**Background**

University and company laboratories that study walking need a full-size, two-legged humanoid robot that they can open, repair and program themselves. It works on level indoor floors, beside desks 750 mm high, and is shown to visitors. We plan to build 30 a year.

**Goals**

- 22 powered axes: six in each leg and five in each arm.
- 1.2 to 1.5 m tall when upright, and at most 33 kg without payload, so that two people can lift it.
- Carry a bar or bag of 1 kg in each hand with the forearms level, and for a few seconds at arm's length.
- Crouch to a knee bend of 105° and rise on both legs.
- Land on one leg at twice the loaded weight with the knee bent 60°, and briefly hold its single weight on the toe of one foot.
- Bend the swinging knee through 60° in 0.2 s.
- Raise the thigh 100° forward. Tilt each sole 40° up and down, and 25° to either side.
- Run 1.5 hours at a mean of 250 W from its own 48 V supply, which is charged in place.

**Constraints**

- Dry indoor air at 10 to 35 °C.
- A stop button on the robot and a radio stop must each remove drive power without relying on software.
- When off, it hangs from the laboratory's gantry by two slings at the shoulders.
- It wears an ordinary cotton polo shirt and neckerchief.
- It carries the laboratories' usual computer (116 × 108 × 38 mm, 12 V, 35 W, USB) and a depth camera looking forward at head height.
- The maker is a small robotics firm with its own machining and assembly, and suppliers for sheet metal, castings, mouldings, printing, welding, electronics, harnesses and catalogue parts.

---

**What the legs must hold**

I size everything at the limit: 33 kg plus 2 kg in the hands, or 343 N. Leg lengths come first, because they set the levers. With the thigh at 290 mm, the shin at 285 and the ankle 38 above the floor, the hip stands at 613. Shoulders 531 higher and a head on top bring the height to 1,356 mm.

With the hip over the ankle and the knee bent 60°, the knee lies 144 mm off the line of force. A landing at twice the weight asks 686 × 0.144 = 99 N m. In the 105° crouch the ankle lets the shin lean 45° at most, so the trunk leans forward to keep the weight over the ankles. The knees then lie 202 mm ahead of them, and each needs 171 × 0.202 = 35 N m to rise. That sets the leg drive: 40 N m rated, 120 peak.

Hip roll comes out almost the same. The hips are 226 mm apart. On one leg, 16 kg hangs 113 mm inboard and the other leg, about 9.5 kg, hangs 226 mm away: 39 N m, or 78 in the landing. Hip pitch holds a trunk of 16 kg leaning 20°, with its centre about 0.3 m up, at 16 N m. Hip yaw must twist a loaded sole against friction: 343 × 0.8 × 0.08 = 22 N m. One drive serves all four.

Speed limits the gearing. Sixty degrees in 0.2 s, with a smooth start and stop, peaks near 470°/s. At 20:1 the motor gives 720°/s. The same motor at 36:1 would give 400 and fail. At 20:1 its 6.5 N m peak makes 130 N m before losses.

**Two drives, not one**

An arm needs far less. One kilogram at 595 mm from the shoulder, plus about 2.4 kg of arm centred near 0.25 m, is about 12 N m. With the forearm level, the elbow sees about 5, and arm yaw no more. A 60 mm drive with 10.6 N m rated and 27 peak does this. Using the large drive everywhere would be simpler to stock, but its bought parts weigh 0.90 kg against 0.23. Ten of them in the arms would add 6.7 kg and take my tally of about 30 kg past the mass limit.

Both sizes are outer-rotor motors with two planetary stages and a crossed roller bearing at the output. I buy motor, gears and bearings, and make the housing: a hub, barrel and cover in 6061, anodised, with 7075 for flange, lock ring and rotor bell.

**Keeping mass out of the swinging leg**

A knee drive at the knee is the obvious layout. Its 0.9 kg of bought parts at 290 mm adds 0.076 kg m² about the hip, or 7.6 N m at 100 rad/s². I put it outside the thigh on the hip pitch axis instead. A 28 mm crank and a 290 mm link form a parallelogram with a lever on the shin, so torque passes one to one.

The price is link force. At both ends of the knee's range the link stands 30° from the crank, and peak torque makes 120 / (0.028 × sin 30°) = 8.6 kN. On a crank carried only by the drive, that force acts 33 mm from the output bearing and tilts it with 283 N m. So the crank is a fork with a second bearing in the inner thigh shell, which takes 5.8 kN and leaves 2.8 to the drive.

The ankle has the same choice. One small drive on the pitch axis gives 27 N m, but holding the weight at the toe, up to 146 mm ahead as the heel lifts, takes 50. A large drive has a radius of 50 mm, so the ankle would have to stand higher than 38 and carry that mass at the foot. Two small drives in the shin, each with a 28 mm crank and a rod to the heel, work together: 54 N m in pitch and 32 in roll, though not both at once. These drives get a larger output bearing, 30 × 55 × 10, because the rod pushes on an overhung crank.

The three hip axes meet in one point. The yaw drive stands on the pelvis, the roll drive sits behind the hip and the pitch drive inboard of the thigh.

**Cutting the structure at thirty or sixty of a kind**

I mill the hip brackets, thighs, shins, cranks for the knee and foot plates from 7075. Castings would suit the shapes, but I estimate up to 230 MPa in the neck of the hip yaw bracket at peak torque. Common cast aluminium does not hold that with a margin. Plate of 7075 does, if only by 4%: 100 mm thick, it is sure to about 360, which allows 360 / 1.5 = 240 MPa. Thicker plate is sure only to about 300, and the bracket is itself 100 mm wide. So its ring needs a small flat on each side to come out of that plate; these aren't in the model yet. A neck 13 mm thick would see about 390 and might yield. Bending across the neck falls with the square of its thickness, and every other share at least in proportion, so I make it 22 mm: 390 × 13 / 22 = 230 MPa at most. It runs down both sides of the ring. The extra 9 mm cost about 0.05 kg a leg and leave 4 mm to the pitch and knee drives.

Thigh and shin are each two shells, open at the seam so that a cutter reaches the pockets inside. Dowels carry the shear across the seam. The lower hole in one shell of each pair is a slot, so two dowels never fight over their spacing. The ankle cranks are 42CrMo4, since each is in one piece with its 8 mm ball pin.

The chest is flat 6061 plate, screwed edge to face. The chest and back covers, head, hands, battery tray and foot uppers are printed in PA12, which allows hollow shapes and inside lugs without tooling. The hand is a closed loop: it carries a bar or strap but cannot grasp.

**Power, stopping and waking up**

The battery is 48 V and 9 Ah, 432 Wh, against 375 Wh for the run. It sits low in the waist, and its charge socket is reached from behind, under the shirt's hem. Two drive switches stand in series. Each is held on through one contact of the stop button and one of the radio stop, and the processor can only withhold them. The button stands on a 40 mm pedestal through the back of the shirt.

One lead of 48 V and CAN runs from drive to drive down each limb and is held on both sides of each joint that it crosses. A leg has two AWG16 wires a pole behind a 20 A fuse.

I leave out brakes, so a stopped robot folds. The encoder sits on the motor side, and its reading repeats every 18° or 10° of the joint. The robot is therefore switched on hanging from its two shoulder eyes, and runs each joint gently to a metal stop. A stop could also drop it on whoever stands near. So while the drives are on, both slings must stay on the eyes, nearly taut, from a gantry that rolls along and lets them out for a crouch by a self-locking winch; this takes room beside desks, and the catch must pass its test before release.

**Putting it together**

Drives are built and closed aside. The pelvis takes the yaw drives, posts, battery and chest. Each leg grows down to the inner thigh shell. The outer shell, with knee drive and complete shin, then closes onto it. Head, covers, arms and clothes follow. For service, the shirt is raised and the battery comes out forward, once its plug and the strap's two screws are undone. An ankle drive takes longer: the thigh opens first, then the shin at its seam.

**Check against the brief**

- Axes: met, 22.
- Height: met, 1,356 mm.
- Desks: met in height, a level forearm's axis is 613 + 531 − 273 = 871 mm up, above their 750.
- Mass: the budget is 26.2 kg with clothes, but my tally of pieces is nearer 30. Both are under 33, the tally by only 3 kg; the budget must be redone piece by piece, and the robot is to be weighed.
- Payload: met with forearms level. At arm's length the shoulder needs about 12 N m, above its rating, so for seconds only.
- Crouch and rise: met, 35 N m of 40 rated, with the trunk leaning forward.
- Landing: met by torque, to be tested for strength. The knee needs 99 of 120 N m and hip roll 78. The ankle holds twice the weight only to 52 / 686 = 76 mm ahead of its axis. The yaw bracket's neck sees up to 230 MPa at peak torque by the sum; a stress analysis with the neck's window must come before release, and strain gauges must confirm at most 240 there.
- Toe hold: not shown. It takes 50 N m of at least 52 over the pitch range, with the foot not rolled. Losses and the reserve for balancing must be worked out; if they exceed 4%, the ankle needs stronger drives.
- Knee speed: met by rating, 720°/s; to be tested under load.
- Ranges: met. Thigh 120° forward, knee 120°, sole ±45° and ±30°.
- Run time: 1.7 hours by capacity at 250 W, and 1.5 until the pack has aged to 375 / 432 = 87%; the mean draw is to be tested.
- Charging in place: met.
- Stops: met by circuit, since either one opens both switches; to be tested.
- Catching a stopped robot: missed. The rolling gantry's width between desks, the slack in its slings and the speed at which its winch follows a crouch are to be worked out with the laboratories. The model has neither this gantry nor its winch.
- Air: sealed output bearings and close covers, enough for dry rooms. Drive temperature at 35 °C is to be tested. The computer's 35 W warms the trunk fan's 11 m³/h by about 10 K, and more through the shirt: the flow and the computer's permitted temperature are to be settled before release.
- Gantry, clothes, computer and camera: met, with a hole cut in the shirt for the stop button, and slits in shirt and neckerchief for the eyes.

The weakest spot is the ankle drive's output bearing. With full pitch and full roll together at peak torque, I estimate a static safety of only 1.3. A crank then stands 68° off square. So beyond 60°, which pitch alone never reaches, the controller must hold that crank's drive to 23 N m: 1.3 × 27 / 23 = 1.5. The model doesn't have this limit yet.

design.py (build123d, millimetres) builds the pieces and their assembly, and ends with product, the parts list, where each made piece names the folder of its shop programs. Its other words: bodies: what moves as one, the first standing still; joins: how the copies of a body hold; joints: a tree, each at 0 in the pose drawn; stops: copies that meet at the end of a range; loops: pins that close a linkage; couples: gears, screws, belts and cables; order: each copy with the way it comes from, and how far; show: about six seconds of the product at work; slings: cloth or cord fast to two bodies; yearly: how many are made in a year; spec: the ratings, loads, sizes and flows of such a product; drives: what moves each axis; tools: tool points with their payload; balances: it walks, flies, swims or balances; harnesses: wires and cables with their ends, holds and runs, cut to length. Part 1 of 4:

FILE: design.py
"""Walking humanoid with 22 axes: six a leg, five an arm. It faces -x; its left side is -y."""
import functools
import math
from collections import defaultdict
from types import SimpleNamespace as Sizes

from build123d import *


LEFT, RIGHT = -1, 1
SIDE = {LEFT: "left", RIGHT: "right"}
X, Y, Z = Vector(1, 0, 0), Vector(0, 1, 0), Vector(0, 0, 1)

# Skeleton
HIP_Y = 113
THIGH = 290
SHIN = 285
ANKLE_Z = 38
SHOULDER_X, SHOULDER_Y, SHOULDER_Z = 8, 182, 531  # from the middle of the hips
UPPER_ARM = 273
HEAD_Z = 138  # above the shoulders

# The controller's ranges, from upright
RANGES = {"hip yaw": (-30, 30), "hip roll": (-30, 35), "hip pitch": (-30, 120), "knee": (0, 120), "ankle pitch": (-45, 45), "ankle roll": (-30, 30),
          "shoulder pitch": (-120, 120), "shoulder roll": (-10, 120), "arm yaw": (-90, 90), "elbow": (0, 120), "forearm roll": (-90, 90)}

THIGH_ANGLE = {LEFT: 9, RIGHT: 13}
LEFT_SHIN_ANGLE = -31.5
ARM_SWING = {LEFT: -8, RIGHT: 0}
ARM_SPREAD = 7
ELBOW_BEND = 7
HAND_TURN = 22
HIP_Z = ANKLE_Z + THIGH * math.cos(math.radians(THIGH_ANGLE[LEFT])) + SHIN * math.cos(math.radians(LEFT_SHIN_ANGLE))

# Screws and fits. Screws in metal and lock rings are set with threadlocker
PITCH = {2: 0.4, 2.5: 0.45, 3: 0.5, 4: 0.7, 5: 0.8, 6: 1}
CLEARANCE = {2: 2.2, 2.5: 2.7, 3: 3.4, 4: 4.5, 5: 5.5, 6: 6.6}  # ISO 273
CAP, BUTTON, SUNK = "ISO4762", "ISO7380", "ISO10642"
HEAD_D = {CAP: {3: 5.5, 4: 7, 5: 8.5, 6: 10}, BUTTON: {2.5: 4.7, 3: 5.7, 4: 7.6, 5: 9.5, 6: 10.5}, SUNK: {d: 2.24 * d for d in PITCH}}
PLAY = 0.06  # on the diameter of pilots and bonded seats
PRESS = 0.03  # holes for pins are reamed this much under, or over where the pin slides in
BEARING_PRESS = 0.012  # N7 seats
LEAD_IN = 0.4
DRILL_POINT = 0.182  # of the diameter, at 140 degrees
RUN_OUT = 0.6  # a blind reamed hole is drilled this much deeper
INSERT_LENGTH = 5

# Drives. Depths count back from the mounting face
LARGE = Sizes(
    name="Large", d=100, wall=2, rim=2, plate=9, length=52.5, floor=4, window=50, total=64.5, fins=(17, 23, 29, 35, 41),
    bolts=(4, 8, 86), pilot=60, pilot_h=2, ring=8,  # housing face: thread, count and circle; its pilot; the bracket on it
    flange=46, stand=9, out_bolts=(5, 6, 28), out_pilot=12, dowels=(32, 24), spigot=1.5, lug=14,  # dowels: circle and length
    thread=(68, 1), lock=4, lock_bore=54, relief=1.6, rollers="RB4010UU", bearing=(40, 65, 10), rotor_bearing=("6802", 15, 24, 5), rotor_seats=(38.5,), circlip=(14.3, 1),
    module=0.7, teeth=72, suns=(24, 18), planets=(4, 3), meshes=((16, 28.5), (31, 36)),  # two stages in one ring, the output stage first
    gear_d=58, gear_room=54, gear_step=36.5, gear_end=37, key=4, keys=8, key_l=6.5, shank=6, closers=(16, 4),  # closers: length and seat of the flange's own screws
    stator=(62, 81, 18), stator_at=22, overhang=4, slots=36, poles=42, tube_end=44.7, rotor_d=88, web=(45.2, 47.2), web_hole=20,
    lead_r=45.3, lead_d=1.6, lead_pitch=4.2, lead_slot=4.4, shell_screws=(3, 4, 8), shell_at=6, board_t=1.6, board_r=34.5, post_r=31, room=9.5, mouth=38,
    motor=(2.2, 6.5), rated=40, peak=120, speed=720)
SMALL = Sizes(
    name="Small", d=60, wall=1.6, rim=3, plate=8, length=44, floor=4, window=38, total=50.5, fins=(),
    bolts=(3, 6, 50), pilot=41, pilot_h=1.5, ring=5,
    flange=30, stand=6, out_bolts=(3, 6, 23), out_pilot=9, dowels=(17, 18), spigot=1.2, lug=10,
    thread=(43, 0.75), lock=3, lock_bore=36, relief=1.3, rollers="RB2508UU", bearing=(25, 41, 8), rotor_bearing=("688", 8, 16, 5), rotor_seats=(23.6, 32.5), circlip=(7.6, 0.8),
    module=0.5, teeth=65, suns=(13, 13), planets=(3, 3), meshes=((11.2, 17.7), (19.2, 21.2)),
    gear_d=37, gear_step=21.5, gear_end=21.5, key=3, keys=3, key_l=3, shank=4, closers=(12, 2),
    stator=(23, 43, 10), stator_at=25.5, overhang=2, slots=24, poles=28, tube_end=37.5, rotor_d=50, web=(38, 39.5), web_hole=10,
    lead_r=26.2, lead_d=1.2, lead_pitch=3.6, lead_slot=3.8, shell_screws=(2, 3, 5), shell_at=6, board_t=1.2, board_r=28, post_r=24.5, room=5.3, mouth=20,
    motor=(0.32, 0.95), rated=10.6, peak=27, speed=550)
SET_BACK = 3.5  # the ankle's drive is the small one, so much deeper behind a larger output bearing and a square face
ANKLE = Sizes(**vars(SMALL) | {size: getattr(SMALL, size) + SET_BACK for size in ("length", "total", "gear_step", "gear_end", "stator_at", "tube_end")} | dict(
    name="Ankle", rim=14.5, plate=19.5, shell_at=17.5, bolts=(3, 8, 66), pilot=51, ring=3, flange=36, stand=4, closers=(12, 0.5), key_l=5,
    thread=(56, 0.75), lock_bore=47, rollers="RB3010UU", bearing=(30, 55, 10),
    rotor_seats=[z + SET_BACK for z in SMALL.rotor_seats], meshes=[(a + SET_BACK, b + SET_BACK) for a, b in SMALL.meshes]))
SQUARE, SQUARE_D, SQUARE_T, SQUARE_TURN, SQUARE_PAIR = 60.4, 73, 7, 15, 9  # that face: across flats and corners, thickness, turn, and degrees from a corner to its two screws
SUN_BEARING = ("624", 4, 13, 5)  # in the large carrier: the rotor's second bearing
DRAW_UP = 0.2  # between flange and carrier, so that their screws clamp the output bearing's inner ring
GEAR_PLAY, GEAR_RELIEF = 0.1, 1  # from the ring gear to that bearing's outer ring, and to its seal and inner ring
DOWEL_D, DOWEL_OUT, DOWEL_PRESS = 4, 4, 0.02  # m6 dowels are oversize themselves
DOWEL_SLOT = 0.8  # the way that the lower dowel of a thigh or shin has along its slot
OVERTRAVEL, STOP_FILLET = 3, 1.7  # each stop lies so many degrees beyond the controller's range
GUIDE_GAP, GUIDE_WALL, GUIDE_FOOT = 0.7, 0.8, 1.2  # the motor leads' guide, outside the rotor
PIN_ROOM = 2.4  # under the driver board
HUB_POCKET, HUB_POCKET_W, HUB_RIB = 8, 24, 5.4
FLANGE_HOLLOW = (19, 11.5)  # drilled into the large flange from behind
LEAD_PLAY, LEAD_GAP = 0.2, 1.8  # of the motor leads in the board; from their sleeves to it
DOWEL_SEAT, DOWEL_HOLE = round(DOWEL_D - DOWEL_PRESS, 2), round(DOWEL_D + PRESS, 2)
FIN_W, FIN_DEPTH = 2, 0.8
SPANNER_W, SPANNER_FLOOR = 5, 0.3
OUT_PILOT_H = 2.5
SLEEVE = 1.2  # the rotor's steel ring
DOME_D, COVER_T, COVER_EDGE = 74, 2.5, 0.8
COVER_GAP = 0.2  # at the rim, so that the posts clamp a thin board too
HOOD_X, HOOD_W, HOOD_H, HOOD_ROOF = 13, 46, 15.5, 1.5
BRIDGE_T, BRIDGE_BAR = 1.9, 66
GRID_PITCH, GRID_W, GRID_DEPTH = 4.5, 1.6, 1
SOCKET_Y, MINI_FIT_PITCH = 13, 4.2  # the large board's two sockets, side by side
SOCKET_ANGLE, SOCKET_W = 120, 17  # the small board's two, each in a notch
TRANSISTOR_X, THERMAL_PAD = 19, (5, 25, 4)  # the small board's row of transistors, and the pad on it before it is squeezed

# Hips, from the hip centre
YAW_FACE = 104
ROLL_FACE = 76
BRACKET_T, BRACKET_R, GUSSET_T = 10, 28, 8
YAW_FILLET, YAW_ROUND = 14, 22  # inside and outside the yaw bracket's corner
YOKE_T, YOKE_FOOT = 14, 23  # its neck is thicker in front, and runs down both sides of its ring as a yoke
YOKE_R, YOKE_NOTCH_R = 44.5, 4.8  # the yoke clears the roll bracket and the two top screws
NECK_WINDOW, NECK_WINDOW_R = [(8, 60), (4, 72)], 9  # a window lightens the neck: the centres of its corners on one side
RING_CHAMFER = 3  # under that ring, where the thigh comes close at its rear stop
PITCH_OVERTRAVEL = 1  # the hip pitch stops lie closer to the range than the others

# Thigh and knee
THIGH_W = 48
THIGH_WALL, THIGH_FLOOR, THIGH_SKIN, THIGH_CHAMFER = 2.4, 4, 2, 3
KNEE_R = 31
THIGH_OUTLINE = [(0, 0, LARGE.d / 2), (-104, -43, -60), (102, -190, 150), (0, -THIGH, KNEE_R), (45, -227, -25), (-267, -90, 300), (53, -47, -20)]
THIGH_SCREWS = [(-38.3, -62), (-39.5, -125), (-41.5, -188), (26.5, -56), (25, -122), (17.5, -188)]
THIGH_DOWELS, THIGH_DOWEL_D, THIGH_DOWEL_L = [(11.5, 43), (-41, -212)], 6, 20  # they line up the two shells and carry the shear across their seam
CABLE_HOLE, CABLE_HOLE_D = (9, -75), 18
KNEE_PIN_D, KNEE_CAP_D, KNEE_CAP_T = 11, 22, 2
KNEE_PIN_END = THIGH_W / 2 - KNEE_CAP_T - 0.1  # short of the caps, so that they clamp the shells on the pin's shoulders
KNEE_BUSH = (14, 16, 22, 12)  # ISO 3547: bore, seat, flange, length
CRANK_R, CRANK_LEAD = 28, 60  # the lever stands this far above straight ahead when the knee is straight
LINK_PIN_D, LINK_T, LINK_W, LINK_GAP, LINK_BUSH_D = 12, 10, 11, 11, 14
LINK_SHANK_T, LINK_NECK, CHEEK_T, CRANK_PIN_L, LEVER_PIN_L = 22, 64, 4.5, 24, 32
LINK_FLUTE_W, LINK_WEB_T = 5.5, 6  # the shank's H section
PIVOT_D, PIVOT_L, PIVOT_BUSH_L, PIVOT_BOSS_D, PIVOT_GAP = 10, 30, 10, 18.5, 0.5  # the crank's second bearing, in the inner shell
SHIN_HEAD_R, LEVER_R, KNEE_STOP, KNEE_STOP_GAP, SPUR_R = 19, 10, 12, 14, 3

# Shin and ankle
SHIN_W, SHIN_HEAD_W, FORK_W, FORK_GAP = 68, 35, 38, 26
FORK_R, SHIN_CHAMFER, SHIN_SKIN, CABLE_WAY = 10.5, 2.5, 2, 16
SHIN_TAPER = (-180, -262)
SHIN_SCREWS = [(-3, -40), (-54, -92), (-12, -195), (-10, -243)]
SHIN_DOWELS = [(5, -40), (-18.5, -244)]
ANKLE_FACE = 8
ANKLE_DRIVES = {"upper": (-82, -1, SQUARE_TURN - 90), "lower": (-143, 1, SQUARE_TURN)}  # height, side of the crank, turn of the sockets
ANKLE_CRANK_R, ANKLE_CRANK_T, ANKLE_ARM_T, ANKLE_CRANK_BOSS = 28, 5.5, 8, 12
HEEL_LEVER, HEEL_BALL_Y, HEEL_POST_W, POST_EDGE = 28, 17, 14, 2.8  # at full pitch and roll together the rods pass the fork, and a crank stands 68 degrees off square
HEEL_POST_H, TOE_POST_H, TOE_POST_W = 8.5, 11, 14  # above the ankle
TOE_DOWN_STOP, TOE_UP_STOP, ANKLE_ROLL_STOP = -55, 49, 31  # a fully rolled foot meets the first two at 46 degrees
CROSS_D, CROSS_FLATS, CROSS_W, ROLL_PIN_D, ROLL_PIN_L = 25, 20, 22, 8, 36
PITCH_BUSH, ROLL_BUSH = (10, 12, 18, 7), (ROLL_PIN_D, 10, 15, 7.5)  # ISO 3547
TRUNNION_END = FORK_W / 2 + 0.2
BALL_PIN_D, RACE_D, BALL_W, RACE_W, BALL_D = 8, 19, 11, 6, 16  # ISO 12240-1 series G: bore, outside, widths of ball and race, sphere
EYE_D, ROD_W, ROD_EDGE, ROD_NECK, ROD_CUTTER = 23, 8, 3, 22, 10  # the shank's edges are rounded from so far off each eye, with a cutter so wide
BALL_SEAT_L, BALL_LEAD_IN, BALL_FOOT_D, BALL_CAP_T, HEEL_NECK_D, HEEL_NECK_R = 8.4, 0.8, 12, 1.3, 7.8, 1

# Foot, from the ankle: height, toe, heel, half width
FOOT_ROWS = [(-30.5, -141, 85, 36), (-23, -143, 87, 37.5), (-14, -141, 86, 37), (-5, -135, 80, 34), (3, -124, 69, 29), (9, -106, 56, 22), (12.5, -82, 42, 14), (14, -54, 24, 6)]
FOOT_FULLNESS = 3.4
FOOT_OPENING = (-68, 56, -12.5)  # cut straight across, and long enough to clear shin and rods at the stops
TOE_PAD_END, HEEL_PAD_START = -66, 16
TREAD_T, CUSHION_T, FOOT_PLATE_T = 1.5, 6, 5
FOOT_SCREWS = [(x, y) for x in (-100, 58) for y in (-14, 14)]

# Trunk
POST_D, POST_L = 12.7, 200
POSTS = [(x, y) for x in (-35, 49) for y in (-57, 57)]
BATTERY, BATTERY_X, TRAY_T, STRAP_T, STRAP_W = (76, 90, 155), 7, 3, 1.5, 31.75
BATTERY_MAT_T, BATTERY_PAD_T, BATTERY_SQUEEZE = 1.5, 3, 1
CHEST_FRONT, CHEST_BACK, CHEST_TOP, CHEST_RIDGE, CHEST_EAVE = -53, 54, 39, 33, 13  # from the shoulder axis
CHEST_FLOOR = YAW_FACE + POST_L - SHOULDER_Z
CHEST_Y = 130
DECK_T, SIDE_T, BACK_T = 6.35, 4.76, 3.04
DECK_EDGE = 2  # sides and back stand this far past the decks, for an edge round their screws
COVER_H, COVER_Z = 198, -118
COVER_ROWS = [(0, 0, 12), (10, 5, 24), (20, 20, 42), (26, 48, 50)]  # height, inset, corner radius
COMPUTER, COMPUTER_Z = (116, 108, 38), -46
POWER_BOARD, POWER_BOARD_Z, STANDOFF_H, STANDOFF_STUD = (150, 104), -160, 8, 4
FUSE_PEG = (-22.6, -38)  # of the battery fuse's holder
STOP_AT, SWITCH_AT, FAN_AT = (98, -95), (-98, -80), (-100, -140)
PEDESTAL_D, PEDESTAL_H, PEDESTAL_SPIGOT = 40, 40, 26  # the stop button stands on it, clear of the back cover
RESISTOR, RESISTOR_AT, RESISTOR_HOLES = (50, 16, 16), (100, -166), (39.7, 21.4)
CUT_OUT = (7.5, 20, 3.5)  # KSD9700, bonded on that resistor
RECEIVER, RECEIVER_AT = (36, 26, 20), (-99, -196)
EYE_AT, EYE_BASE, EYE_H, EYE_WIRE = (32, 80), (15, 45, 2), 17, 4  # for a gantry's slings, under the scarf
FAN, FAN_HOLES = 40, 32
IMU = (30, 40, 12)
ARM_CABLE_HOLE, THIN_CABLE_HOLE_D = (40, 6), 15
LEG_LEAD_D, THIN_LEAD_D = 8.8, 4
LEG_CABLE_HOLE, NECK_CABLE_Y, TIE_MOUNT_H = (26, 100), 23, 3.8

# Head and neck, from the head's centre
HEAD_R, HEAD_WALL, FACE_X, CHIN_Z, HEAD_BASE_T = 74, 2, -59, -41, 4
HEAD_SCREWS = [(y, z) for y in (-59, 59) for z in (-21, 19)]
VENTS, VENT_ANGLES, VENT_W = 44, (24, 34), 2
CAMERA, CAMERA_Z = (68, 20, 24), 8
STRUT_T, STRUT_W, STRUT_TOP, STRUT_FOOT = 6, 26, 19, 11

# Arms
ARM_PLATE_T, ARM_PLATE_R = 6, 19
SHOULDER_ROLL_FACE, ARM_YAW_FACE = -25, -111
ELBOW_FACE, FOREARM_FACE = 28, -114
TUBE_D, TUBE_WALL, TUBE_L = 44.45, 1.2, 115
PLUG_RIM, PLUG_L, PLUG_BORE, TUBE_SCREW_AT, SPIGOT_EDGE = 4, 14, 31, 7, 0.8
FOREARM_PLATE_T, FOREARM_PLATE_W, FOREARM_PLATE_END, SADDLE_TOP = 4.76, 39, -101, -37
FOREARM_SCREWS = [(x, z) for x in (-13.5, 13.5) for z in (-42, -58, -71, -83, -95)]
SADDLE_SCREWS, SADDLE_EDGE = [(-16, -107), (0, -115), (16, -107)], 1.2
WINDOW, WINDOW_Z = (14, 6), -68
FOREARM_TIES = (17, 25, 34)
HAND, HAND_WALL, CUFF_D, CUFF_L = (68, 52, 79), 2, 52, 24

# Clothes: height, front, back, half width, fullness front and back, depth of the folds
CLOTH = 1.5
SHIRT_ROWS = [(30, -68, 188, 187, 3.2, 2.6, 5), (82, -73, 185, 187, 3.3, 2.6, 5), (125, -70, 180, 184, 3.5, 2.7, 5), (175, -75, 174, 179, 3.3, 2.8, 4.5),
              (235, -81, 166, 167, 3.4, 2.9, 4), (290, -84, 158, 156, 3.6, 3, 3), (345, -85, 150, 149, 3.8, 3.2, 2.5), (400, -86, 140, 144, 4, 3.5, 1.5),
              (450, -86, 130, 142, 4.2, 3.8, 0.5), (495, -85, 118, 142, 4.4, 4.2, 0), (525, -83, 107, 142, 4.6, 4.6, 0), (547, -76, 94, 142, 5, 5, 0),
              (562, -60, 80, 142, 5, 5, 0), (572, -44, 71, 141, 5, 5, 0), (579, -30, 65, 112, 3.5, 3.5, 0), (584, -17, 58, 54, 2.2, 2.2, 0)]
SHIRT_MID = 12
HEM = [(-100, 66), (-66, 60), (-45, 52), (-15, 53), (28, 62), (77, 79), (107, 91), (146, 89), (200, 84)]
ARMHOLE_D, STOP_HOLE_D = 108, 60  # the second is for the stop button
SHIRT_POCKET = (-130, -45, 357, 450)  # on the left breast: from y to y, from z to z
HEM_W, CUFF_BAND, SEAM_W = 18, 14, 5
SLEEVE_ROWS = [(-205, -58, 33, -38, 50), (-160, -60, 37, -42, 48), (-115, -61, 47, -48, 50), (-75, -61, 57, -51, 72), (-35, -60, 63, -52, 100),
               (0, -59, 63, -50, 112), (25, -54, 54, -43, 112), (42, -43, 36, -28, 104), (52, -26, 10, -2, 84)]  # height, front, back, outer, inner
SCARF_ROWS = [(525, -98, 112, 138, 3, 6), (548, -98, 100, 138, 3, 6), (564, -78, 86, 138, 3, 6), (576, -56, 76, 134, 3, 5), (586, -36, 73, 104, 2.6, 3.4), (593, -26, 72, 66, 2, 2.2), (604, -20, 70, 56, 2, 2)]
SCARF_SIDE = [(-110, 538), (-72, 534), (-20, 566), (30, 556), (100, 530), (100, 556), (80, 602), (55, 602), (-20, 591), (-110, 560)]
SCARF_TAILS = [[(548, -102, -90, -8, 6), (515, -113, -92, -14, 12), (474, -125, -95, -18, 18), (420, -111, -93, -20, 16), (350, -110, -95, -20, 11), (312, -117, -102, -20, 6), (278, -117, -114, -20, 1.5)],
               [(548, -100, -88, 9, 6), (500, -104, -88, 16, 11), (440, -106, -88, 20, 16), (370, -104, -89, 20, 16), (300, -99, -89, 18, 12), (255, -99, -88, 16, 8), (214, -93, -90, 15, 1.5)]]  # height, front, back, y, half width


# ---------------------------------------------------------------- Sketches and features

def sin(a):
    return math.sin(math.radians(a))


def cos(a):
    return math.cos(math.radians(a))


def at(origin, z, x=None):
    """A place whose z axis points along z."""
    return Location(Plane(origin, x_dir=x, z_dir=z))


def circle_of(d, count, start=0, z=0):
    return [Rot(0, 0, start + 360 * k / count) * Pos(d / 2, 0, z) for k in range(count)]


def spokes(d, count, start=0, z=0):
    """Places round a barrel that look outward."""
    return [place * Rot(0, 90, 0) for place in circle_of(d, count, start, z)]


def side_plane(y):
    """Sketches in x and z; it looks toward -y."""
    return Plane.XZ.offset(-y)


def belt(circles):
    """The outline that wraps counter-clockwise round circles (x, y, r); a negative radius is a hollow, none a sharp corner."""
    circles = [(Vector(c[0], c[1]), c[2] if len(c) > 2 else 0) for c in circles]
    runs, edges = [], []
    for (a, ra), (b, rb) in zip(circles, circles[1:] + circles[:1]):
        heading = math.atan2((b - a).Y, (b - a).X) - math.asin((rb - ra) / (b - a).length)
        out = Vector(math.sin(heading), -math.cos(heading))
        runs.append((a + out * ra, b + out * rb, Vector(-out.Y, out.X)))
    for (start, end, way), following in zip(runs, runs[1:] + runs[:1]):
        edges.append(Edge.make_line(start, end))
        if (following[0] - end).length > 1e-6:
            edges.append(Edge.make_tangent_arc(end, way, following[0]))
    return Face(Wire(edges))


def disc(r, x=0, y=0):
    return Pos(x, y) * Face(Wire.make_circle(r))


def oblong(x0, x1, y0, y1, r=0):
    return belt([(x0 + r, y0 + r, r), (x1 - r, y0 + r, r), (x1 - r, y1 - r, r), (x0 + r, y1 - r, r)])


def blended(shape, r):
    """The outline with each sharp corner rounded for the cutter."""
    face = shape.face()
    meeting = lambda v: [e.tangent_at(end) for e in face.edges() for end in (0, 1) if (e @ end - Vector(v)).length < 1e-4]
    return face.fillet_2d(r, [v for v in face.vertices() if abs(Vector.dot(*meeting(v))) < 0.999])


def pad(plane, shape, amount, mode=Mode.ADD, both=False):
    extrude([plane * face for face in shape.faces()], amount, dir=plane.z_dir, both=both, mode=mode)


def pocket(plane, shape, amount, both=False):
    pad(plane, shape, amount, Mode.SUBTRACT, both)


def corners(profile):
    """The points of a profile (radius, z); a third number chamfers that corner."""
    points = []
    for before, corner, after in zip(profile[-1:] + profile, profile, profile[1:] + profile[:1]):
        here = Vector(corner[0], 0, corner[1])
        points += [here + (Vector(p[0], 0, p[1]) - here).normalized() * corner[2] for p in (before, after)] if len(corner) > 2 else [here]
    return points


def turned(profile, mode=Mode.ADD):
    revolve(Face(Wire.make_polygon(corners(profile))), Axis.Z, mode=mode)


def rod_profile(d, start, end, edge):
    return [(0, start), (d / 2, start, edge), (d / 2, end, edge), (0, end)]


def both_ends(half):
    return [(r, -z, *more) for r, z, *more in half[::-1]] + half


def ring_profile(bore, d, length):
    return [(bore / 2, 0), (d / 2, 0), (d / 2, length), (bore / 2, length)]


def holes(places, d, depth, start=0, mode=Mode.SUBTRACT):
    """Round holes down each place's z axis, from start to depth."""
    with Locations(*[place * Pos(0, 0, -start) for place in places]):
        Cylinder(d / 2, depth - start, align=(Align.CENTER, Align.CENTER, Align.MAX), mode=mode)


def bosses(places, d, depth, start=0):
    holes(places, d, depth, start, Mode.ADD)


def countersinks(places, mouth, d, above=0):
    with Locations(*[place * Pos(0, 0, above) for place in places]):
        Cone(d / 2, mouth / 2 + above, (mouth - d) / 2 + above, align=(Align.CENTER, Align.CENTER, Align.MAX), mode=Mode.SUBTRACT)


def seat(place, d, depth):
    """A bore that fits, with its lead-in."""
    holes([place], d, depth)
    countersinks([place], d + 2 * LEAD_IN, d)


def run_outs(places, d, depth):
    holes(places, round(d - 0.2, 1), depth + RUN_OUT, depth)


class Screws:
    """Like screws: each seat lies under a head and looks out of the work; grip is what they clamp."""

    def __init__(self, kind, d, length, grip, seats):
        self.kind, self.d, self.length, self.grip, self.seats = kind, d, length, grip, seats

    def on(self, place):
        return Screws(self.kind, self.d, self.length, self.grip, [place * s for s in self.seats])

    def clear(self, counterbore=0, depth=None):
        holes(self.seats, CLEARANCE[self.d], depth or self.grip)
        if self.kind == SUNK:
            countersinks(self.seats, HEAD_D[SUNK][self.d], CLEARANCE[self.d], 0.3)
        if counterbore:
            holes(self.seats, HEAD_D[self.kind][self.d] + 0.5, 0, -counterbore)

    def tap(self, through=None, start=None):
        depth = self.grip + through if through else self.length + 2 * PITCH[self.d]
        holes(self.seats, self.d, depth, self.grip if start is None else start)
        if not through:
            holes(self.seats, self.d - PITCH[self.d], depth + 2 * PITCH[self.d], depth)

    def insert_holes(self):
        holes(self.seats, self.d + 1, max(self.length, self.grip + INSERT_LENGTH) + 1.5, self.grip)


def evenly(rows, count):
    """Rows at even steps on smooth curves through the given ones: a loft through uneven sections bulges."""
    steps = [math.hypot(b[0] - a[0], max(abs(v - u) for u, v in zip(a[1:], b[1:]))) for a, b in zip(rows, rows[1:])]
    rates = [[(v - u) / h for u, v in zip(a, b)] for a, b, h in zip(rows, rows[1:], steps)]
    slopes = [rates[0], *([2 * p * q / (p + q) if p * q > 0 else 0 for p, q in zip(a, b)] for a, b in zip(rates, rates[1:])), rates[-1]]
    out = []
    for i in range(count):
        s, k = i * sum(steps) / (count - 1), 0
        while k < len(steps) - 1 and s > steps[k]:
            s, k = s - steps[k], k + 1
        t, h = s / steps[k], steps[k]
        out.append([(1 - t) ** 2 * ((1 + 2 * t) * a + t * h * p) + t * t * ((3 - 2 * t) * b + (t - 1) * h * q) for a, b, p, q in zip(rows[k], rows[k + 1], slopes[k], slopes[k + 1])])
    return out


def oval(z, x0, x1, y0, y1, full=(2, 2), mid=None, fold=0, count=24):
    """A level section: an ellipse at a fullness of 2, nearly square at 6; cloth hangs in folds."""
    mid = (x0 + x1) / 2 if mid is None else mid
    points = []
    for k in range(count):
        a = 360 * k / count
        n, reach = (full[1], x1 - mid) if cos(a) > 0 else (full[0], mid - x0)
        size = (abs(cos(a)) ** n + abs(sin(a)) ** n) ** (-1 / n)
        wave = fold * (0.6 * sin(13 * a + z / 4) + 0.4 * sin(8 * a - z / 3))
        points.append(Vector(mid + (reach * size + wave) * cos(a), (y0 + y1) / 2 + ((y1 - y0) / 2 * size + wave) * sin(a), z))
    return Face(Wire([Edge.make_spline(points, periodic=True, parameters=list(range(count + 1)))]))


# ---------------------------------------------------------------- Drives: z is the axis, the output at +z, the mounting face on z = 0

def ratio(D):
    return math.prod(1 + D.teeth / sun for sun in D.suns)


def bearing_floor(D):
    return D.lock + D.bearing[2]


def carrier_front(D):
    return D.lock + D.spigot + DRAW_UP


def rotor_shoulder(D):
    return D.rotor_seats[-1] + D.rotor_bearing[3]


def rotor_nose(D):
    return D.rotor_seats[0] - D.circlip[1] - 1


def key_depth(D):
    return bearing_floor(D) + D.key_l


def magnet_top(D):
    return D.length - 2


def mount_screws(D, plate=None):
    """Through a bracket into the housing's face."""
    d, count, circle = D.bolts
    kind, length, grip = (CAP, 12, plate or D.ring - 4.2) if D is LARGE else (SUNK, 10, plate or D.ring)
    if D is ANKLE:
        return Screws(kind, d, length, grip, [place for k in (-1, 1) for place in circle_of(circle, count // 2, SQUARE_TURN + 45 + k * SQUARE_PAIR, grip)])
    return Screws(kind, d, length, grip, circle_of(circle, count, 180 / count, grip))


def flange_screws(D, plate, kind=CAP, length=None):
    """Through a link: the large ones go on through the output flange into the planet carrier, the small ones end in the flange."""
    d, count, circle = D.out_bolts
    usual, grip = (30, plate + D.stand + carrier_front(D)) if D is LARGE else (12 if kind == CAP else 10, plate)
    return Screws(kind, d, length or usual, grip, circle_of(circle, count, 30, D.stand + plate))


def carrier_screws(D):
    """Four on the dowels' circle close the drive: they draw flange and carrier together on the output bearing."""
    length, z = D.closers
    return Screws(CAP, 3, length, z + carrier_front(D), [place for k, place in enumerate(circle_of(D.dowels[0], 6, z=z)) if k % 3])


def into_carrier(D):
    return [carrier_screws(D), *([flange_screws(D, 0)] if D is LARGE else [])]


def dowel_places(D, z=0):
    return circle_of(D.dowels[0], 2, z=z)


def dowel_mouths(D, mount):
    return [mount * place * Rot(180, 0, 0) for place in dowel_places(D, D.stand)]


def shell_screws(D):
    d, count, length = D.shell_screws
    return Screws(SUNK, d, length, D.wall, spokes(D.d, count, 180 / count, -D.shell_at))


def board_posts(D, z=0):
    return circle_of(2 * D.post_r, 3, 60, z)


def cover_screws(D):
    """Three clamp cover and board on the barrel; the large cover has two more beside its hood."""
    rear = Rot(180, 0, 0)
    sets = [Screws(SUNK, 2.5, 16 if D is LARGE else 10, D.total - D.length, [p * rear for p in board_posts(D, -D.total)])]
    if D is LARGE:
        sets.append(Screws(SUNK, 2.5, 6, COVER_T, [Rot(0, 0, a) * Pos(44.5, 0, -D.length - COVER_T) * rear for a in (-37, 37)]))
    return sets


def lead_places(D, z=0, r=None):
    return [Rot(0, 0, math.degrees(k * D.lead_pitch / D.lead_r)) * Pos(r or D.lead_r, 0, z) for k in (-1, 0, 1)]


def lead_way(D):
    """The radius at which the motor leads pass the rotor, behind their guide's wall."""
    return (D.rotor_d / 2 + GUIDE_GAP + GUIDE_WALL + D.d / 2 - D.wall) / 2


def lead_slot(D, inset=0):
    half = D.lead_pitch + 4 - inset
    return blended((disc(D.d / 2 - D.wall - 0.2 - inset) - disc(D.lead_r - D.lead_slot / 2 + inset)) & oblong(0, D.d, -half, half), 1.7 - inset)


def lug_outline(D):
    """The output flange with its stop lug, which points along x."""
    return blended((disc(D.flange / 2) + oblong(0, D.d, -D.lug / 2, D.lug / 2)) & Rot(0, 0, 180) * disc(D.pilot / 2 - 0.6), STOP_FILLET)


def stop_window(D, span, overtravel=OVERTRAVEL):
    """What the lug sweeps from stop to stop, about x."""
    half = (span[1] - span[0]) / 2 + overtravel
    fan = belt([(0, 0), *((D.d * cos(half * k / 3), D.d * sin(half * k / 3)) for k in range(-3, 4))])
    swept = fan + [Rot(0, 0, a) * oblong(0, D.d, -D.lug / 2, D.lug / 2) for a in (-half, half)] + disc(D.lug)
    return blended(swept & Rot(0, 0, 180) * disc(D.pilot / 2 - 0.3), STOP_FILLET) + disc(D.flange / 2 + 0.8)


def ring_seat(D, mount, plate=None, counterbore=0, stops=None, undercut=False, overtravel=OVERTRAVEL):
    """A bracket's bore and screw holes for a drive's face. stops: the joint's range, and the way that the flange's lug points in the middle of it."""
    face, depth = mount * Rot(180, 0, 0), D.pilot_h + LEAD_IN if stops else plate or D.ring
    if undercut:  # a T-slot cutter reaches it through the window, and the pilot's own chamfer leads in
        holes([face], D.pilot, depth)
    else:
        seat(face, D.pilot, depth)
    if stops:
        pocket(Plane(mount.position, stops[1], mount.z_axis.direction), stop_window(D, stops[0], overtravel), plate or D.ring)
    mount_screws(D, plate).on(mount).clear(counterbore)


def flange_seat(D, mount, plate, screws=None, counterbore=0):
    """A link's pilot bore, dowel holes and screw holes for a drive's output flange."""
    face = mount * Pos(0, 0, D.stand) * Rot(180, 0, 0)
    seat(face, D.out_pilot, plate)
    (screws or flange_screws(D, plate)).on(mount).clear(counterbore, plate)
    holes(dowel_mouths(D, mount), DOWEL_HOLE, plate)


def rotor_land(D):
    """The shoulder that keeps the rotor in: behind the large drive's bearing, between the small drive's two."""
    return D.rotor_seats[0] + D.rotor_bearing[3], D.tube_end if D is LARGE else D.rotor_seats[1]


def hub_profile(D):
    thread, seat_r, rotor_r, (land, land_end) = D.thread[0] / 2, D.bearing[1] / 2, D.rotor_bearing[2] / 2, rotor_land(D)
    spigot, tube = (D.d - PLAY) / 2 - D.wall, (D.stator[0] - PLAY) / 2
    front = [(thread, 0), (thread, -D.lock), (thread + 0.2, -D.lock), (thread + 0.2, -D.lock - D.relief), (seat_r, -D.lock - D.relief, 0.3), (seat_r, -bearing_floor(D)),
             (D.gear_d / 2, -bearing_floor(D), 0.3), (D.gear_d / 2, -D.gear_step)]
    bore = [(rotor_r, -D.gear_end, LEAD_IN), (rotor_r, -land), (rotor_r - 1, -land), (rotor_r - 1, -land_end)]
    if D is LARGE:
        floor, boss = -D.gear_end - 2.5, rotor_r + 3
        steps = [(D.gear_room / 2, -D.gear_step), (D.gear_room / 2, -D.gear_end), *bore,
                 (boss, -D.tube_end), (boss, floor), (tube, floor, LEAD_IN), (tube, -D.stator_at), (tube + 2, -D.stator_at), (tube + 2, -17), (seat_r + 3, -17), (seat_r + 3, -D.plate)]
    else:
        waist = D.gear_d / 2 + 2
        keyed = [(waist, -D.plate)] if D is ANKLE else [(waist, -key_depth(D) - 1), (waist + 2, -key_depth(D) - 1), (waist + 2, -D.plate)]
        steps = [*bore, (rotor_r, -land_end), (rotor_r, -D.tube_end, LEAD_IN),
                 (tube, -D.tube_end, LEAD_IN), (tube, -D.stator_at), (tube + 1.5, -D.stator_at), (tube + 1.5, -D.gear_end - 1.5), (waist, -D.gear_end - 1.5), *keyed]
    face = [(D.d / 2, -SQUARE_T), (SQUARE_D / 2, -SQUARE_T), (SQUARE_D / 2, 0, LEAD_IN)] if D is ANKLE else [(D.d / 2, 0, LEAD_IN)]
    return front + steps + [(spigot, -D.plate, LEAD_IN), (spigot, -D.rim), (D.d / 2, -D.rim), *face]


def hub_pocket(start, end):
    """Between two screws of the large hub's face."""
    return blended((disc(LARGE.d / 2 - LARGE.wall - 1.8) - disc(LARGE.thread[0] / 2 + 2.5)) & Rot(0, 0, 90) * oblong(start, end, 0, LARGE.d), 4.2)


def make_hub(D):
    """The front of the housing: it holds output bearing, ring gear, rotor bearings and stator."""
    with BuildPart() as hub:
        turned(hub_profile(D))
        if D is ANKLE:
            Box(SQUARE, SQUARE, 2 * D.length, rotation=(0, 0, SQUARE_TURN), mode=Mode.INTERSECT)
        holes(circle_of(D.gear_d, D.keys), D.key + 0.2, key_depth(D), bearing_floor(D))  # the ring gear's keys
        for k, place in enumerate(circle_of(0, D.bolts[1])) if D is LARGE else ():
            end, rib = HUB_POCKET_W / 2, HUB_RIB / 2  # every other pocket has a rib for a screw of the barrel
            for span in [(-end, -rib), (rib, end)] if k % 2 else [(-end, end)]:
                pocket(Plane.XY, place * hub_pocket(*span), -HUB_POCKET)
        mount_screws(D).tap(through=SQUARE_T if D is ANKLE else D.plate)
        shell_screws(D).tap()
    return hub.part


def board_outline(D, more=0):
    if D is not LARGE:
        return disc(D.board_r + more)
    return disc(D.board_r + more) + oblong(0, D.mouth + more, -20.5 - more, 20.5 + more) + oblong(0, D.lead_r + 2.2 + more, -6.8 - more, 6.8 + more)


def round_posts(D, room):
    """The room less the three posts that clamp the board."""
    for place in board_posts(D):
        room -= place * oblong(-3.3, D.d / 2, -3.3, 3.3, 3.29)
    return blended(room, 1.7)


def barrel_profile(D):
    r, floor = D.d / 2, D.floor - D.length
    fins = [p for z in D.fins for p in ((r, -z), (r - FIN_DEPTH, -z), (r - FIN_DEPTH, -z - FIN_W), (r, -z - FIN_W))]
    return [(r - D.wall, -D.rim, LEAD_IN), (r, -D.rim), *fins, (r, -D.length, LEAD_IN), (D.window / 2, -D.length), (D.window / 2, floor), (r - D.wall, floor)]


def make_barrel(D):
    with BuildPart() as barrel:
        turned(barrel_profile(D))
        room = board_outline(D, 0.3)
        if D is LARGE:  # the floor is thin out to the wall, but for the posts' ribs and the hood's seat
            room += disc(D.d / 2 - D.wall - 1) & oblong(-D.d, D.post_r, -D.d, D.d)
        pocket(Plane.XY.offset(-D.length), round_posts(D, room), PIN_ROOM)
        pocket(Plane.XY.offset(-D.length), lead_slot(D), D.floor)
        shell_screws(D).clear(depth=D.wall + 1)
        for screws in cover_screws(D):
            screws.tap(through=D.floor)
    return barrel.part


def make_lead_guide(D):
    """Stands in the barrel's slot and is bonded to its wall: a closed channel for each motor lead, past the rotor."""
    inner, half, wide, floor = D.rotor_d / 2 + GUIDE_GAP, D.lead_pitch + 3.5, D.lead_d / 2 + 0.4, Plane.XY.offset(D.floor - D.length)
    top = D.overhang - D.stator_at - D.lead_d - 1
    with BuildPart() as guide:
        section = (disc(D.d / 2 - D.wall - 0.03) - disc(inner)) & oblong(0, D.d, -half, half)
        pad(floor, section, top - floor.origin.Z)
        pad(floor, section & lead_slot(D, 0.2), -GUIDE_FOOT)
        for place in lead_places(D, r=inner + GUIDE_WALL):
            side = [(wide, -D.length), (wide, top - 2), (wide + 0.4, top)]
            pocket(Plane(place * Location(Plane.YZ)), belt(side + [(-y, z) for y, z in side[::-1]]), 4)
    return guide.part


def grid_lines():
    """The cooling grooves on the large cover's dome, each from end to end."""
    last, reach = HOOD_X - 4, DOME_D / 2 + 2
    chord = lambda offset: math.sqrt(reach ** 2 - offset ** 2)
    across = [((x, -chord(x)), (x, chord(x))) for x in (last - GRID_PITCH * k for k in range(9))]
    return across + [((-chord(y), y), (last, y)) for y in (GRID_PITCH * (k + 0.5) for k in range(-7, 7)) if abs(y) > GRID_PITCH]


def make_large_cover():
    D = LARGE
    face, rim, floor = Plane.XY.offset(-D.length), -D.length - COVER_GAP, D.board_r + 0.3
    with BuildPart() as cover:
        turned([(0, rim), (D.d / 2, rim), (D.d / 2, -D.length - COVER_T), (DOME_D / 2, -D.length - COVER_T), (DOME_D / 2, -D.total), (0, -D.total)])
        pad(Plane.XY.offset(rim), oblong(HOOD_X, D.d, -HOOD_W / 2, HOOD_W / 2, 2) & disc(D.d / 2 - 0.2), COVER_GAP - HOOD_H)
        pocket(face, blended(board_outline(D, 0.8), 1.7), -D.board_t)
        pocket(face, round_posts(D, board_outline(D, 0.3)), -D.room)
        for y in (-SOCKET_Y, SOCKET_Y):  # Mini-Fit sockets and their plugs
            pocket(face, oblong(HOOD_X + 1.5, D.d, y - 7.3, y + 7.3, 2.5), HOOD_ROOF - HOOD_H)
            pocket(face, oblong(floor - 4, D.d, y - 3.5, y + 3.5, 2.5), -HOOD_H)  # a finger reaches the latch
        grooves = [oblong(a[0] - GRID_W / 2, b[0] + GRID_W / 2, a[1] - GRID_W / 2, b[1] + GRID_W / 2) for a, b in grid_lines()]
        for way in (grooves[:9], grooves[9:]):
            pocket(Plane.XY.offset(-D.total), Sketch(way), GRID_DEPTH)
        for screws in cover_screws(D):
            screws.clear()
    return cover.part


def bridge_screws():
    return Screws(BUTTON, 2.5, 8, COVER_T + BRIDGE_T, [place * Pos(0, 0, BRIDGE_T) for place in cover_screws(LARGE)[1].seats])


def make_cable_bridge():
    """Lies under the two screws beside a hip drive's hood. Both leads are tied to its bar, behind their plugs."""
    foot, half = bridge_screws().seats[1].position, HOOD_W / 2 + 0.5
    with BuildPart() as bridge:
        outline = oblong(foot.X - 4, BRIDGE_BAR + 3, -foot.Y - 4, foot.Y + 4, 4) - oblong(0, BRIDGE_BAR - 3, -half, half, 2)
        pad(Plane.XY.offset(foot.Z), outline, BRIDGE_T)
        bridge_screws().clear()
    return bridge.part


def make_small_cover():
    D = SMALL
    face, rim = Plane.XY.offset(-D.length), -D.length - COVER_GAP
    with BuildPart() as cover:
        turned([(0, rim), (D.d / 2, rim), (D.d / 2, -D.total, COVER_EDGE), (0, -D.total)])
        pocket(face, board_outline(D, 0.3), -D.board_t)
        pocket(face, round_posts(D, board_outline(D, 0.3)), -D.room)
        for a in (-SOCKET_ANGLE, SOCKET_ANGLE):  # Micro-Fit 1x4 sockets and their plugs
            pocket(face, Rot(0, 0, a) * oblong(8.5, D.d, -SOCKET_W / 2, SOCKET_W / 2, 1.7), D.length - D.total)
        cover_screws(D)[0].clear()
    return cover.part


def make_thermal_pad():
    """Leads the heat of the small board's transistors into the cover, which squeezes it by a fifth."""
    width, length, thickness = THERMAL_PAD
    with BuildPart() as strip:
        pad(Plane.XY, oblong(-width / 2, width / 2, -length / 2, length / 2), thickness)
    return strip.part


def make_driver_board(D, knee=False):
    """The knee's board feeds the ankles through a fuse and a smaller second socket."""
    with BuildPart() as board:
        outline = board_outline(D)
        if D is SMALL:
            outline -= [Rot(0, 0, a) * oblong(D.mouth, D.d, -SOCKET_W / 2, SOCKET_W / 2) for a in (-SOCKET_ANGLE, SOCKET_ANGLE)]
        pad(Plane.XY, blended(outline, 1), D.board_t)
        holes(board_posts(D, D.board_t), CLEARANCE[2.5], D.board_t)
        if D is LARGE:
            pegs = [k * SOCKET_Y + y for k in (-1, 1) for y in ([0] if knee and k > 0 else [-MINI_FIT_PITCH, MINI_FIT_PITCH])]
            holes([Pos(D.mouth - 6.6, y, D.board_t) for y in pegs], 3, D.board_t)
        holes(lead_places(D, D.board_t), D.lead_d + LEAD_PLAY, D.board_t)
    return board.part


def lock_ring_profile(D):
    pilot = (D.pilot - PLAY) / 2
    return [(D.lock_bore / 2, -D.lock), (D.thread[0] / 2, -D.lock), (D.thread[0] / 2, -0.2), (pilot, -0.2), (pilot, D.pilot_h, LEAD_IN), (D.lock_bore / 2, D.pilot_h)]


def make_lock_ring(D):
    """Clamps the output bearing's outer ring; its collar is the drive's pilot."""
    with BuildPart() as ring:
        turned(lock_ring_profile(D))
        pocket(Plane.XY.offset(SPANNER_FLOOR), oblong(-D.d, D.d, -SPANNER_W / 2, SPANNER_W / 2), D.pilot_h)
    return ring.part


def lug_foot(D):
    return D.pilot_h + 0.5


def flange_profile(D, collar=None):
    """With a collar, as it leaves the lathe."""
    spigot, pilot, top, r = (D.bearing[0] - 0.02) / 2, (D.out_pilot - PLAY) / 2, D.stand + OUT_PILOT_H, D.flange / 2
    rim = [(r, lug_foot(D)), (collar, lug_foot(D)), (collar, D.stand)] if collar else [(r, D.stand)]
    (d, depth), back = FLANGE_HOLLOW, -D.lock - D.spigot
    hollow = [(0, back + depth + DRILL_POINT * d), (d / 2, back + depth), (d / 2, back)] if D is LARGE else [(0, back)]
    return [*hollow, (spigot, back, 0.3), (spigot, -D.lock), (r, -D.lock), *rim, (pilot, D.stand), (pilot, top, LEAD_IN), (0, top)]


def make_flange(D):
    """The ankle's has no lug: its stops are on the foot."""
    with BuildPart() as flange:
        turned(flange_profile(D))
        if D is not ANKLE:
            pad(Plane.XY.offset(D.stand), lug_outline(D) - disc(D.flange / 2 - 1), lug_foot(D) - D.stand)
        carrier_screws(D).clear(counterbore=D.stand)
        holes(dowel_places(D, D.stand), DOWEL_SEAT, D.d)
        if D is LARGE:
            flange_screws(D, 0).clear()
        else:
            flange_screws(D, ARM_PLATE_T).tap(through=D.stand + carrier_front(D) if D is ANKLE else None)
    return flange.part


def bell_profile(D):
    (front, back), journal, (groove, clip), ring = D.web, D.rotor_bearing[1] / 2 - 0.01, D.circlip, -D.rotor_seats[0]
    sleeve, nose, step, shoulder = (D.rotor_d - PLAY) / 2 - SLEEVE, -rotor_nose(D), 0.6 - back, -rotor_shoulder(D)
    return [(D.shank / 2, nose, 0.3), (journal, nose, 0.3), (journal, ring + clip + 0.1), (groove / 2, ring + clip + 0.1), (groove / 2, ring), (journal, ring),  # DIN 471 groove
            (journal, shoulder), (journal + 1, shoulder), (journal + 1, -front), (sleeve, -front, 0.3), (sleeve, step),
            (D.rotor_d / 2, step), (D.rotor_d / 2, -back), (D.shank / 2 + 2, -back), (D.shank / 2 + 2, -magnet_top(D)), (D.shank / 2, -magnet_top(D))]


def make_bell(D):
    """Carries the magnet ring, the sun and the encoder magnet."""
    with BuildPart() as bell:
        turned(bell_profile(D))
        holes(circle_of(0.6 * D.rotor_d, 6), D.web_hole, D.length)
    return bell.part


def make_stator(D):
    bore, outer, stack = D.stator
    tooth = math.pi * (bore + 5) / D.slots * 0.4
    with BuildPart() as stator:
        with BuildSketch(Plane.XY.offset(-D.stator_at)):
            Circle(bore / 2 + 2.2)
            with PolarLocations(bore / 2 + 1, D.slots):
                Rectangle((outer - bore) / 2 - 1.1, tooth, align=(Align.MIN, Align.CENTER))
            Circle(bore / 2, mode=Mode.SUBTRACT)
        extrude(amount=-stack)
    return stator.part

def make_windings(D):
    """A coil on each tooth, their connecting ring, and the sleeved ends of the three phases, which lie in the lead guide."""
    bore, outer, stack = D.stator
    pitch, front = math.pi * (bore + 5) / D.slots, D.overhang - D.stator_at
    inner, tip, lead_z = bore / 2 + 2.5, outer / 2 - 1, front - D.lead_d / 2
    with BuildPart() as windings:
        coil = oblong(-0.45 * pitch, 0.45 * pitch, -D.stator_at - stack - D.overhang, front - 0.3) - oblong(-0.2 * pitch, 0.2 * pitch, -D.stator_at - stack, -D.stator_at)
        extrude([Rot(0, 0, 360 * k / D.slots) * (Plane.YZ.offset((inner + tip) / 2) * coil.face()) for k in range(D.slots)], (tip - inner) / 2, both=True)
        turned([(tip - 3, front), (tip - 1, front), (tip - 1, front - 1), (tip - 3, front - 1)])
        bosses([p * Rot(0, 90, 0) for p in lead_places(D, lead_z, lead_way(D))], D.lead_d - 0.2, lead_way(D) - tip + 2)
        bosses(lead_places(D, front, lead_way(D)), D.lead_d, D.length - LEAD_GAP + front)
    return windings.part


def make_magnet_ring(D):
    _, outer, stack = D.stator
    r, front, back = D.rotor_d / 2, -D.stator_at, 0.6 - D.web[1]
    with BuildPart() as ring:
        turned([(outer / 2 + 0.5, front), (r, front), (r, back), (r - SLEEVE, back), (r - SLEEVE, front - stack), (outer / 2 + 0.5, front - stack)])
        with Locations(*circle_of(outer, D.poles, z=front - stack / 2)):
            Box(3, 0.6, stack, mode=Mode.SUBTRACT)  # between the magnets
    return ring.part


def make_ring_gear(D):
    """Bonded in the hub over its whole length; the compound also fills the play of its keys. Teeth are drawn as their pitch circles"""
    r, front, teeth_r = (D.gear_d - 0.03) / 2, -bearing_floor(D) - GEAR_PLAY, D.module * D.teeth / 2
    clear_r, recess = sum(D.bearing[:2]) / 4 + GEAR_RELIEF, -D.meshes[0][0] - 0.2
    with BuildPart() as gear:
        turned([(teeth_r, front), (r, front), (r, -D.gear_step, 0.3), (teeth_r, -D.gear_step)])
        bosses(circle_of(D.gear_d, D.keys), D.key + 0.15, key_depth(D) - 0.2, -front)
        holes([Location()], 2 * clear_r, -recess)
    return gear.part


def make_carrier(D):
    """Its journal lies in the output bearing. At 120 N m the large one's output teeth take 890 N: 300 MPa at the root and 1380 on the flank.
    The first stage, whose carrier bears the second sun, is drawn as one with it"""
    (a, b), (c, d) = D.meshes
    journal, front, shoulder, sun = D.bearing[0] / 2, -carrier_front(D), min(D.bearing[0] / 2 + 2.2, D.gear_d / 2 - 1.5), D.module * D.suns[0]
    web = D.module * (D.teeth + D.suns[1]) / 4 + 4 if D is LARGE else min(shoulder, D.module * D.teeth / 2 - 1.5)
    with BuildPart() as carrier:
        turned([(0, front), (journal, front, 0.3), (journal, -bearing_floor(D)), (shoulder, -bearing_floor(D)), (shoulder, -a), (0, -a)])
        if D is LARGE:
            seat(Pos(0, 0, -a) * Rot(180, 0, 0), SUN_BEARING[2] - BEARING_PRESS, SUN_BEARING[3])
        else:
            bosses(circle_of(2 * web - sun - 0.2, 3, 60), sun, b - 2, a)  # lobes between the planets back the shoulder
        for teeth, count, (start, end) in zip(D.suns, D.planets, D.meshes):
            bosses(circle_of(D.module * (D.teeth + teeth) / 2, count), D.module * (D.teeth - teeth) / 2 - 0.2, end, start)
        bosses([Location()], 2 * web, c, b)
        bosses([Location()], sun - 0.2, b, a + 0.2)
        if D is LARGE:
            holes([Location()], SUN_BEARING[2] - 3, a, a - SUN_BEARING[3] - 0.5)
            holes([Location()], D.shank + 1, c, a)
        for screws in into_carrier(D):
            screws.tap(through=a + front)
        holes(dowel_places(D, front), DOWEL_HOLE, D.dowels[1] - D.stand - DOWEL_OUT + front + 1)
    return carrier.part


def make_sun(D):
    """Pressed into the bell up to its collar; the large one's nose runs in the carrier. Its knurled shank is drawn plain"""
    r, front, shank, back = D.module * D.suns[1] / 2 - 0.1, D.meshes[1][0], D.shank / 2 + 0.012, 2 - magnet_top(D)
    nose, ring = SUN_BEARING[1] / 2 - 0.005, -D.meshes[0][0]
    with BuildPart() as sun:
        head = [(0, ring + SUN_BEARING[3]), (nose, ring + SUN_BEARING[3], LEAD_IN), (nose, ring - 0.1), (nose + 0.6, ring - 0.1), (nose + 0.6, -front)] if D is LARGE else [(0, -front)]
        turned(head + [(r, -front, 0.3), (r, -rotor_nose(D)), (shank, -rotor_nose(D)), (shank, back, 0.3), (0, back)])
    return sun.part


def make_roller_ring(D, outer):
    """One ring of the sealed crossed roller bearing; the rollers are a ridge on the inner one and the seals are left out"""
    bore, d, width = D.bearing
    pitch, half, mid = (bore + d) / 4, width / 4, -D.lock - width / 2
    way, r = (1, d / 2) if outer else (-1, bore / 2)
    with BuildPart() as ring:
        gap = pitch + way * 0.15
        turned([(r, -D.lock, 0.3), (gap, -D.lock), (gap, mid + half), (gap + half, mid), (gap, mid - half), (gap, -D.lock - width), (r, -D.lock - width, 0.3)])
    return ring.part


# ---------------------------------------------------------------- Standard parts

def make_screw(kind, d, length):
    head, key = HEAD_D[kind][d] / 2, d * (0.8 if kind == CAP else 0.62)
    top = {CAP: d, BUTTON: 0.55 * d, SUNK: 0}[kind]
    crown = {CAP: [(d / 2, 0), (head, 0), (head, top, 0.1 * d)], SUNK: [(d / 2, d / 2 - head), (head, 0)],
             BUTTON: [(d / 2, 0), (head, 0), (head, 0.15 * top), (0.8 * head, 0.62 * top), (0.45 * head, top)]}[kind]
    with BuildPart() as screw:
        turned([(0, -length), (d / 2, -length, 0.12 * d), *crown, (0, top)])
        with BuildSketch(Plane.XY.offset(top)):
            RegularPolygon(key / 2, 6, major_radius=False)
        extrude(amount=-0.45 * d, mode=Mode.SUBTRACT)
    return screw.part


def make_sleeve(bore, d, length):
    """Any plain ring, from z = 0 up."""
    with BuildPart() as sleeve:
        turned(ring_profile(bore, d, length))
    return sleeve.part


def make_insert(d, length):
    with BuildPart() as insert:
        turned([(d / 2, 0), (d / 2 + 0.5, 0), (d / 2 + 0.5, -length), (d / 2, -length)])
    return insert.part


def make_pin(d, length):
    with BuildPart() as pin:
        turned(rod_profile(d, 0, length, d / 20))
    return pin.part


def make_ball_ring(bearing, outer):
    _, bore, d, width = bearing
    race = bore + 0.32 * (d - bore)
    return make_sleeve(race + 0.1, d, width) if outer else make_sleeve(bore, race, width)


def make_circlip(groove, t):
    with BuildPart() as clip:
        ears = [disc(1.3, groove / 2 + 1.2, y) for y in (-1.8, 1.8)]
        pad(Plane.XY, disc(groove / 2 + 1.2, -0.4) + ears - disc(groove / 2) - oblong(0, groove, -0.4, 0.4), t)
        holes([Pos(ear.center()) for ear in ears], 1.2, 0, -t)
    return clip.part


def make_bush(shaft, hole, flange, length):
    bore, r = shaft / 2 + 0.02, hole / 2 + 0.02  # a wrapped bush is sold oversize
    with BuildPart() as bush:
        turned([(bore, 1), (flange / 2, 1), (flange / 2, 0), (r, 0), (r, 1 - length, 0.3), (bore, 1 - length)])
    return bush.part


def make_cable_tie():
    r = TUBE_D / 2
    with BuildPart() as tie:
        pad(Plane.XY, disc(r + 1) - disc(r), 1.25, both=True)
        pad(Plane.XY, oblong(-r - 5, -r - 0.5, -2.3, 2.3), 2.3, both=True)
        pad(Plane.XY, oblong(-r - 10, -r - 4, -0.5, 0.5), 1.25, both=True)
    return tie.part


def make_rod_race():
    with BuildPart() as race:
        turned(rod_profile(RACE_D, -RACE_W / 2, RACE_W / 2, 0.3))
        Sphere(BALL_D / 2 + 0.03, mode=Mode.SUBTRACT)
    return race.part


def make_rod_ball():
    with BuildPart() as ball:
        Sphere(BALL_D / 2)
        Cylinder(BALL_D, BALL_W, mode=Mode.INTERSECT)
        Cylinder(BALL_PIN_D / 2, BALL_W, mode=Mode.SUBTRACT)
    return ball.part


def make_tie_mount(curved=False):
    """The flexible kind is drawn as it lies on a small drive's barrel."""
    r = SMALL.d / 2
    with BuildPart() as mount:
        if curved:
            pad(Plane.YZ, (disc(r + 1.2, 0, -r) - disc(r, 0, -r)) & oblong(-6.25, 6.25, -2, 2), 6.25, both=True)
        else:
            pad(Plane.XY, oblong(-6.25, 6.25, -6.25, 6.25, 1), 1.2)
        pad(Plane.XZ, oblong(-3.5, 3.5, 0.5, TIE_MOUNT_H) - oblong(-2, 2, 0, TIE_MOUNT_H - 1), 2, both=True)
    return mount.part


def make_grommet(hole, wall, bore):
    r, lip = hole / 2, hole / 2 + 2
    with BuildPart() as grommet:
        turned([(bore / 2, 1.5, 0.5), (lip, 1.5, 0.8), (lip, 0), (r, 0), (r, -wall), (r + 0.7, -wall), (r - 0.5, -wall - 1.5), (bore / 2, -wall - 1.5, 0.5)])
    return grommet.part


def make_standoff():
    with BuildPart() as standoff:
        with BuildSketch():
            RegularPolygon(2.75, 6, major_radius=False)
        extrude(amount=STANDOFF_H)
        bosses([Location()], 3, STANDOFF_STUD)
        holes([Pos(0, 0, STANDOFF_H)], 3, 6)
    return standoff.part


# ---------------------------------------------------------------- Where the drives sit, each in the frame of the link that holds its housing

def yaw_mount(s):
    return at((0, s * HIP_Y, YAW_FACE), -Z, X)


def roll_mount():
    return at((ROLL_FACE, 0, 0), -X, Z)


def pitch_mount(s):
    return at((0, -s * (THIGH_W / 2 + LARGE.stand), 0), Y * s, -Z)


def knee_mount(s, turn=15):
    """Its hood looks down and a little forward."""
    return at((0, s * THIGH_W / 2, 0), Y * -s, (-sin(turn), 0, -cos(turn)))


def ankle_mount(which):
    z, _, turn = ANKLE_DRIVES[which]
    return at((ANKLE_FACE, 0, z), X, (0, -sin(turn), -cos(turn)))


def shoulder_mount(s):
    return at((0, s * CHEST_Y, 0), Y * s, Z)


def spread_mount():
    return at((SHOULDER_ROLL_FACE, 0, 0), -X, -Z)


def twist_mount(face):
    return at((0, 0, face), -Z, -X)


def elbow_mount(s):
    return at((0, s * ELBOW_FACE, 0), Y * s, -X)


def midway(joint, way, axis):
    """A direction, turned to the middle of a joint's range."""
    return way.rotate(Axis((0, 0, 0), axis), sum(RANGES[joint]) / 2)


def roll_output():
    return roll_mount() * Rot(0, 0, 180)


def pitch_output(s):
    return at(pitch_mount(s).position, Y * s, midway("hip pitch", -X, -Y))


def elbow_output(s):
    return at(elbow_mount(s).position, Y * s, midway("elbow", Z, -Y))


HIP_ROLL_SPAN = (-RANGES["hip roll"][1], RANGES["hip roll"][1])  # between its stops, as both legs take one bracket
SHOULDER_CLOCK, SPREAD_CLOCK, YAW_CLOCK, ELBOW_CLOCK, FOREARM_CLOCK = -30, 180, 60, 60, -30  # turn of the right side's housings, for their sockets


# ---------------------------------------------------------------- Hips and legs

def ring_chamfer_outline():
    """The chamfer follows the bottom of the yaw bracket's ring, and runs out along a tangent on each side."""
    top = YAW_FACE - LARGE.stand
    return belt([(0, 0, LARGE.d / 2), (top, top), (-top, top)])


def make_yaw_bracket():
    """Hangs on the yaw flange and holds the roll drive behind the hip."""
    top, front, r = YAW_FACE - LARGE.stand, ROLL_FACE - LARGE.ring, BRACKET_R
    under, yoke = top - BRACKET_T, front - YOKE_T
    neck = under - YAW_FILLET
    outline = belt([(0, 0, LARGE.d / 2), (r + 10, neck, -10), (r, top), (-r, top), (-r - 10, neck, -10)])
    notches = [disc(YOKE_NOTCH_R, p.position.Y, p.position.Z) for p in mount_screws(LARGE).on(roll_mount()).seats if p.position.Z > YOKE_FOOT]
    with BuildPart() as bracket:
        pad(Plane.YZ.offset(front), ring_chamfer_outline(), LARGE.ring)
        chamfer(bracket.faces().sort_by(Axis.X)[0].edges().sort_by(Axis.Z)[:-1], RING_CHAMFER)
        pad(Plane.YZ.offset(front), outline, LARGE.ring, Mode.INTERSECT)
        pad(Plane.YZ.offset(yoke), (outline & oblong(-LARGE.d, LARGE.d, YOKE_FOOT, top)) - disc(YOKE_R) - notches, YOKE_T)
        pad(Plane.XY.offset(under), belt([(0, 0, r), (ROLL_FACE, -r), (ROLL_FACE, r)]), BRACKET_T)
        pad(Plane.XZ, oblong(yoke - YAW_FILLET, yoke, neck, under) - disc(YAW_FILLET, yoke - YAW_FILLET, neck), r, both=True)
        eave = LARGE.d / 2 + 1
        for k in (-1, 1):
            pad(side_plane(k * r), belt([(front, eave), (ROLL_FACE + 14, eave), (ROLL_FACE + 14, eave + 2), (ROLL_FACE + 12, eave + 22, -12), (ROLL_FACE, under), (front, under)]), k * GUSSET_T)
        pocket(Plane.XZ, oblong(ROLL_FACE - YAW_ROUND, ROLL_FACE, top - YAW_ROUND, top) - disc(YAW_ROUND, ROLL_FACE - YAW_ROUND, top - YAW_ROUND), r, both=True)
        pocket(Plane.YZ, belt([(k * y, z, NECK_WINDOW_R) for k in (1, -1) for y, z in NECK_WINDOW[::k]]), ROLL_FACE)
        ring_seat(LARGE, roll_mount(), counterbore=5, stops=(HIP_ROLL_SPAN, -Z))
        flange_seat(LARGE, yaw_mount(0), BRACKET_T)
    return bracket.part
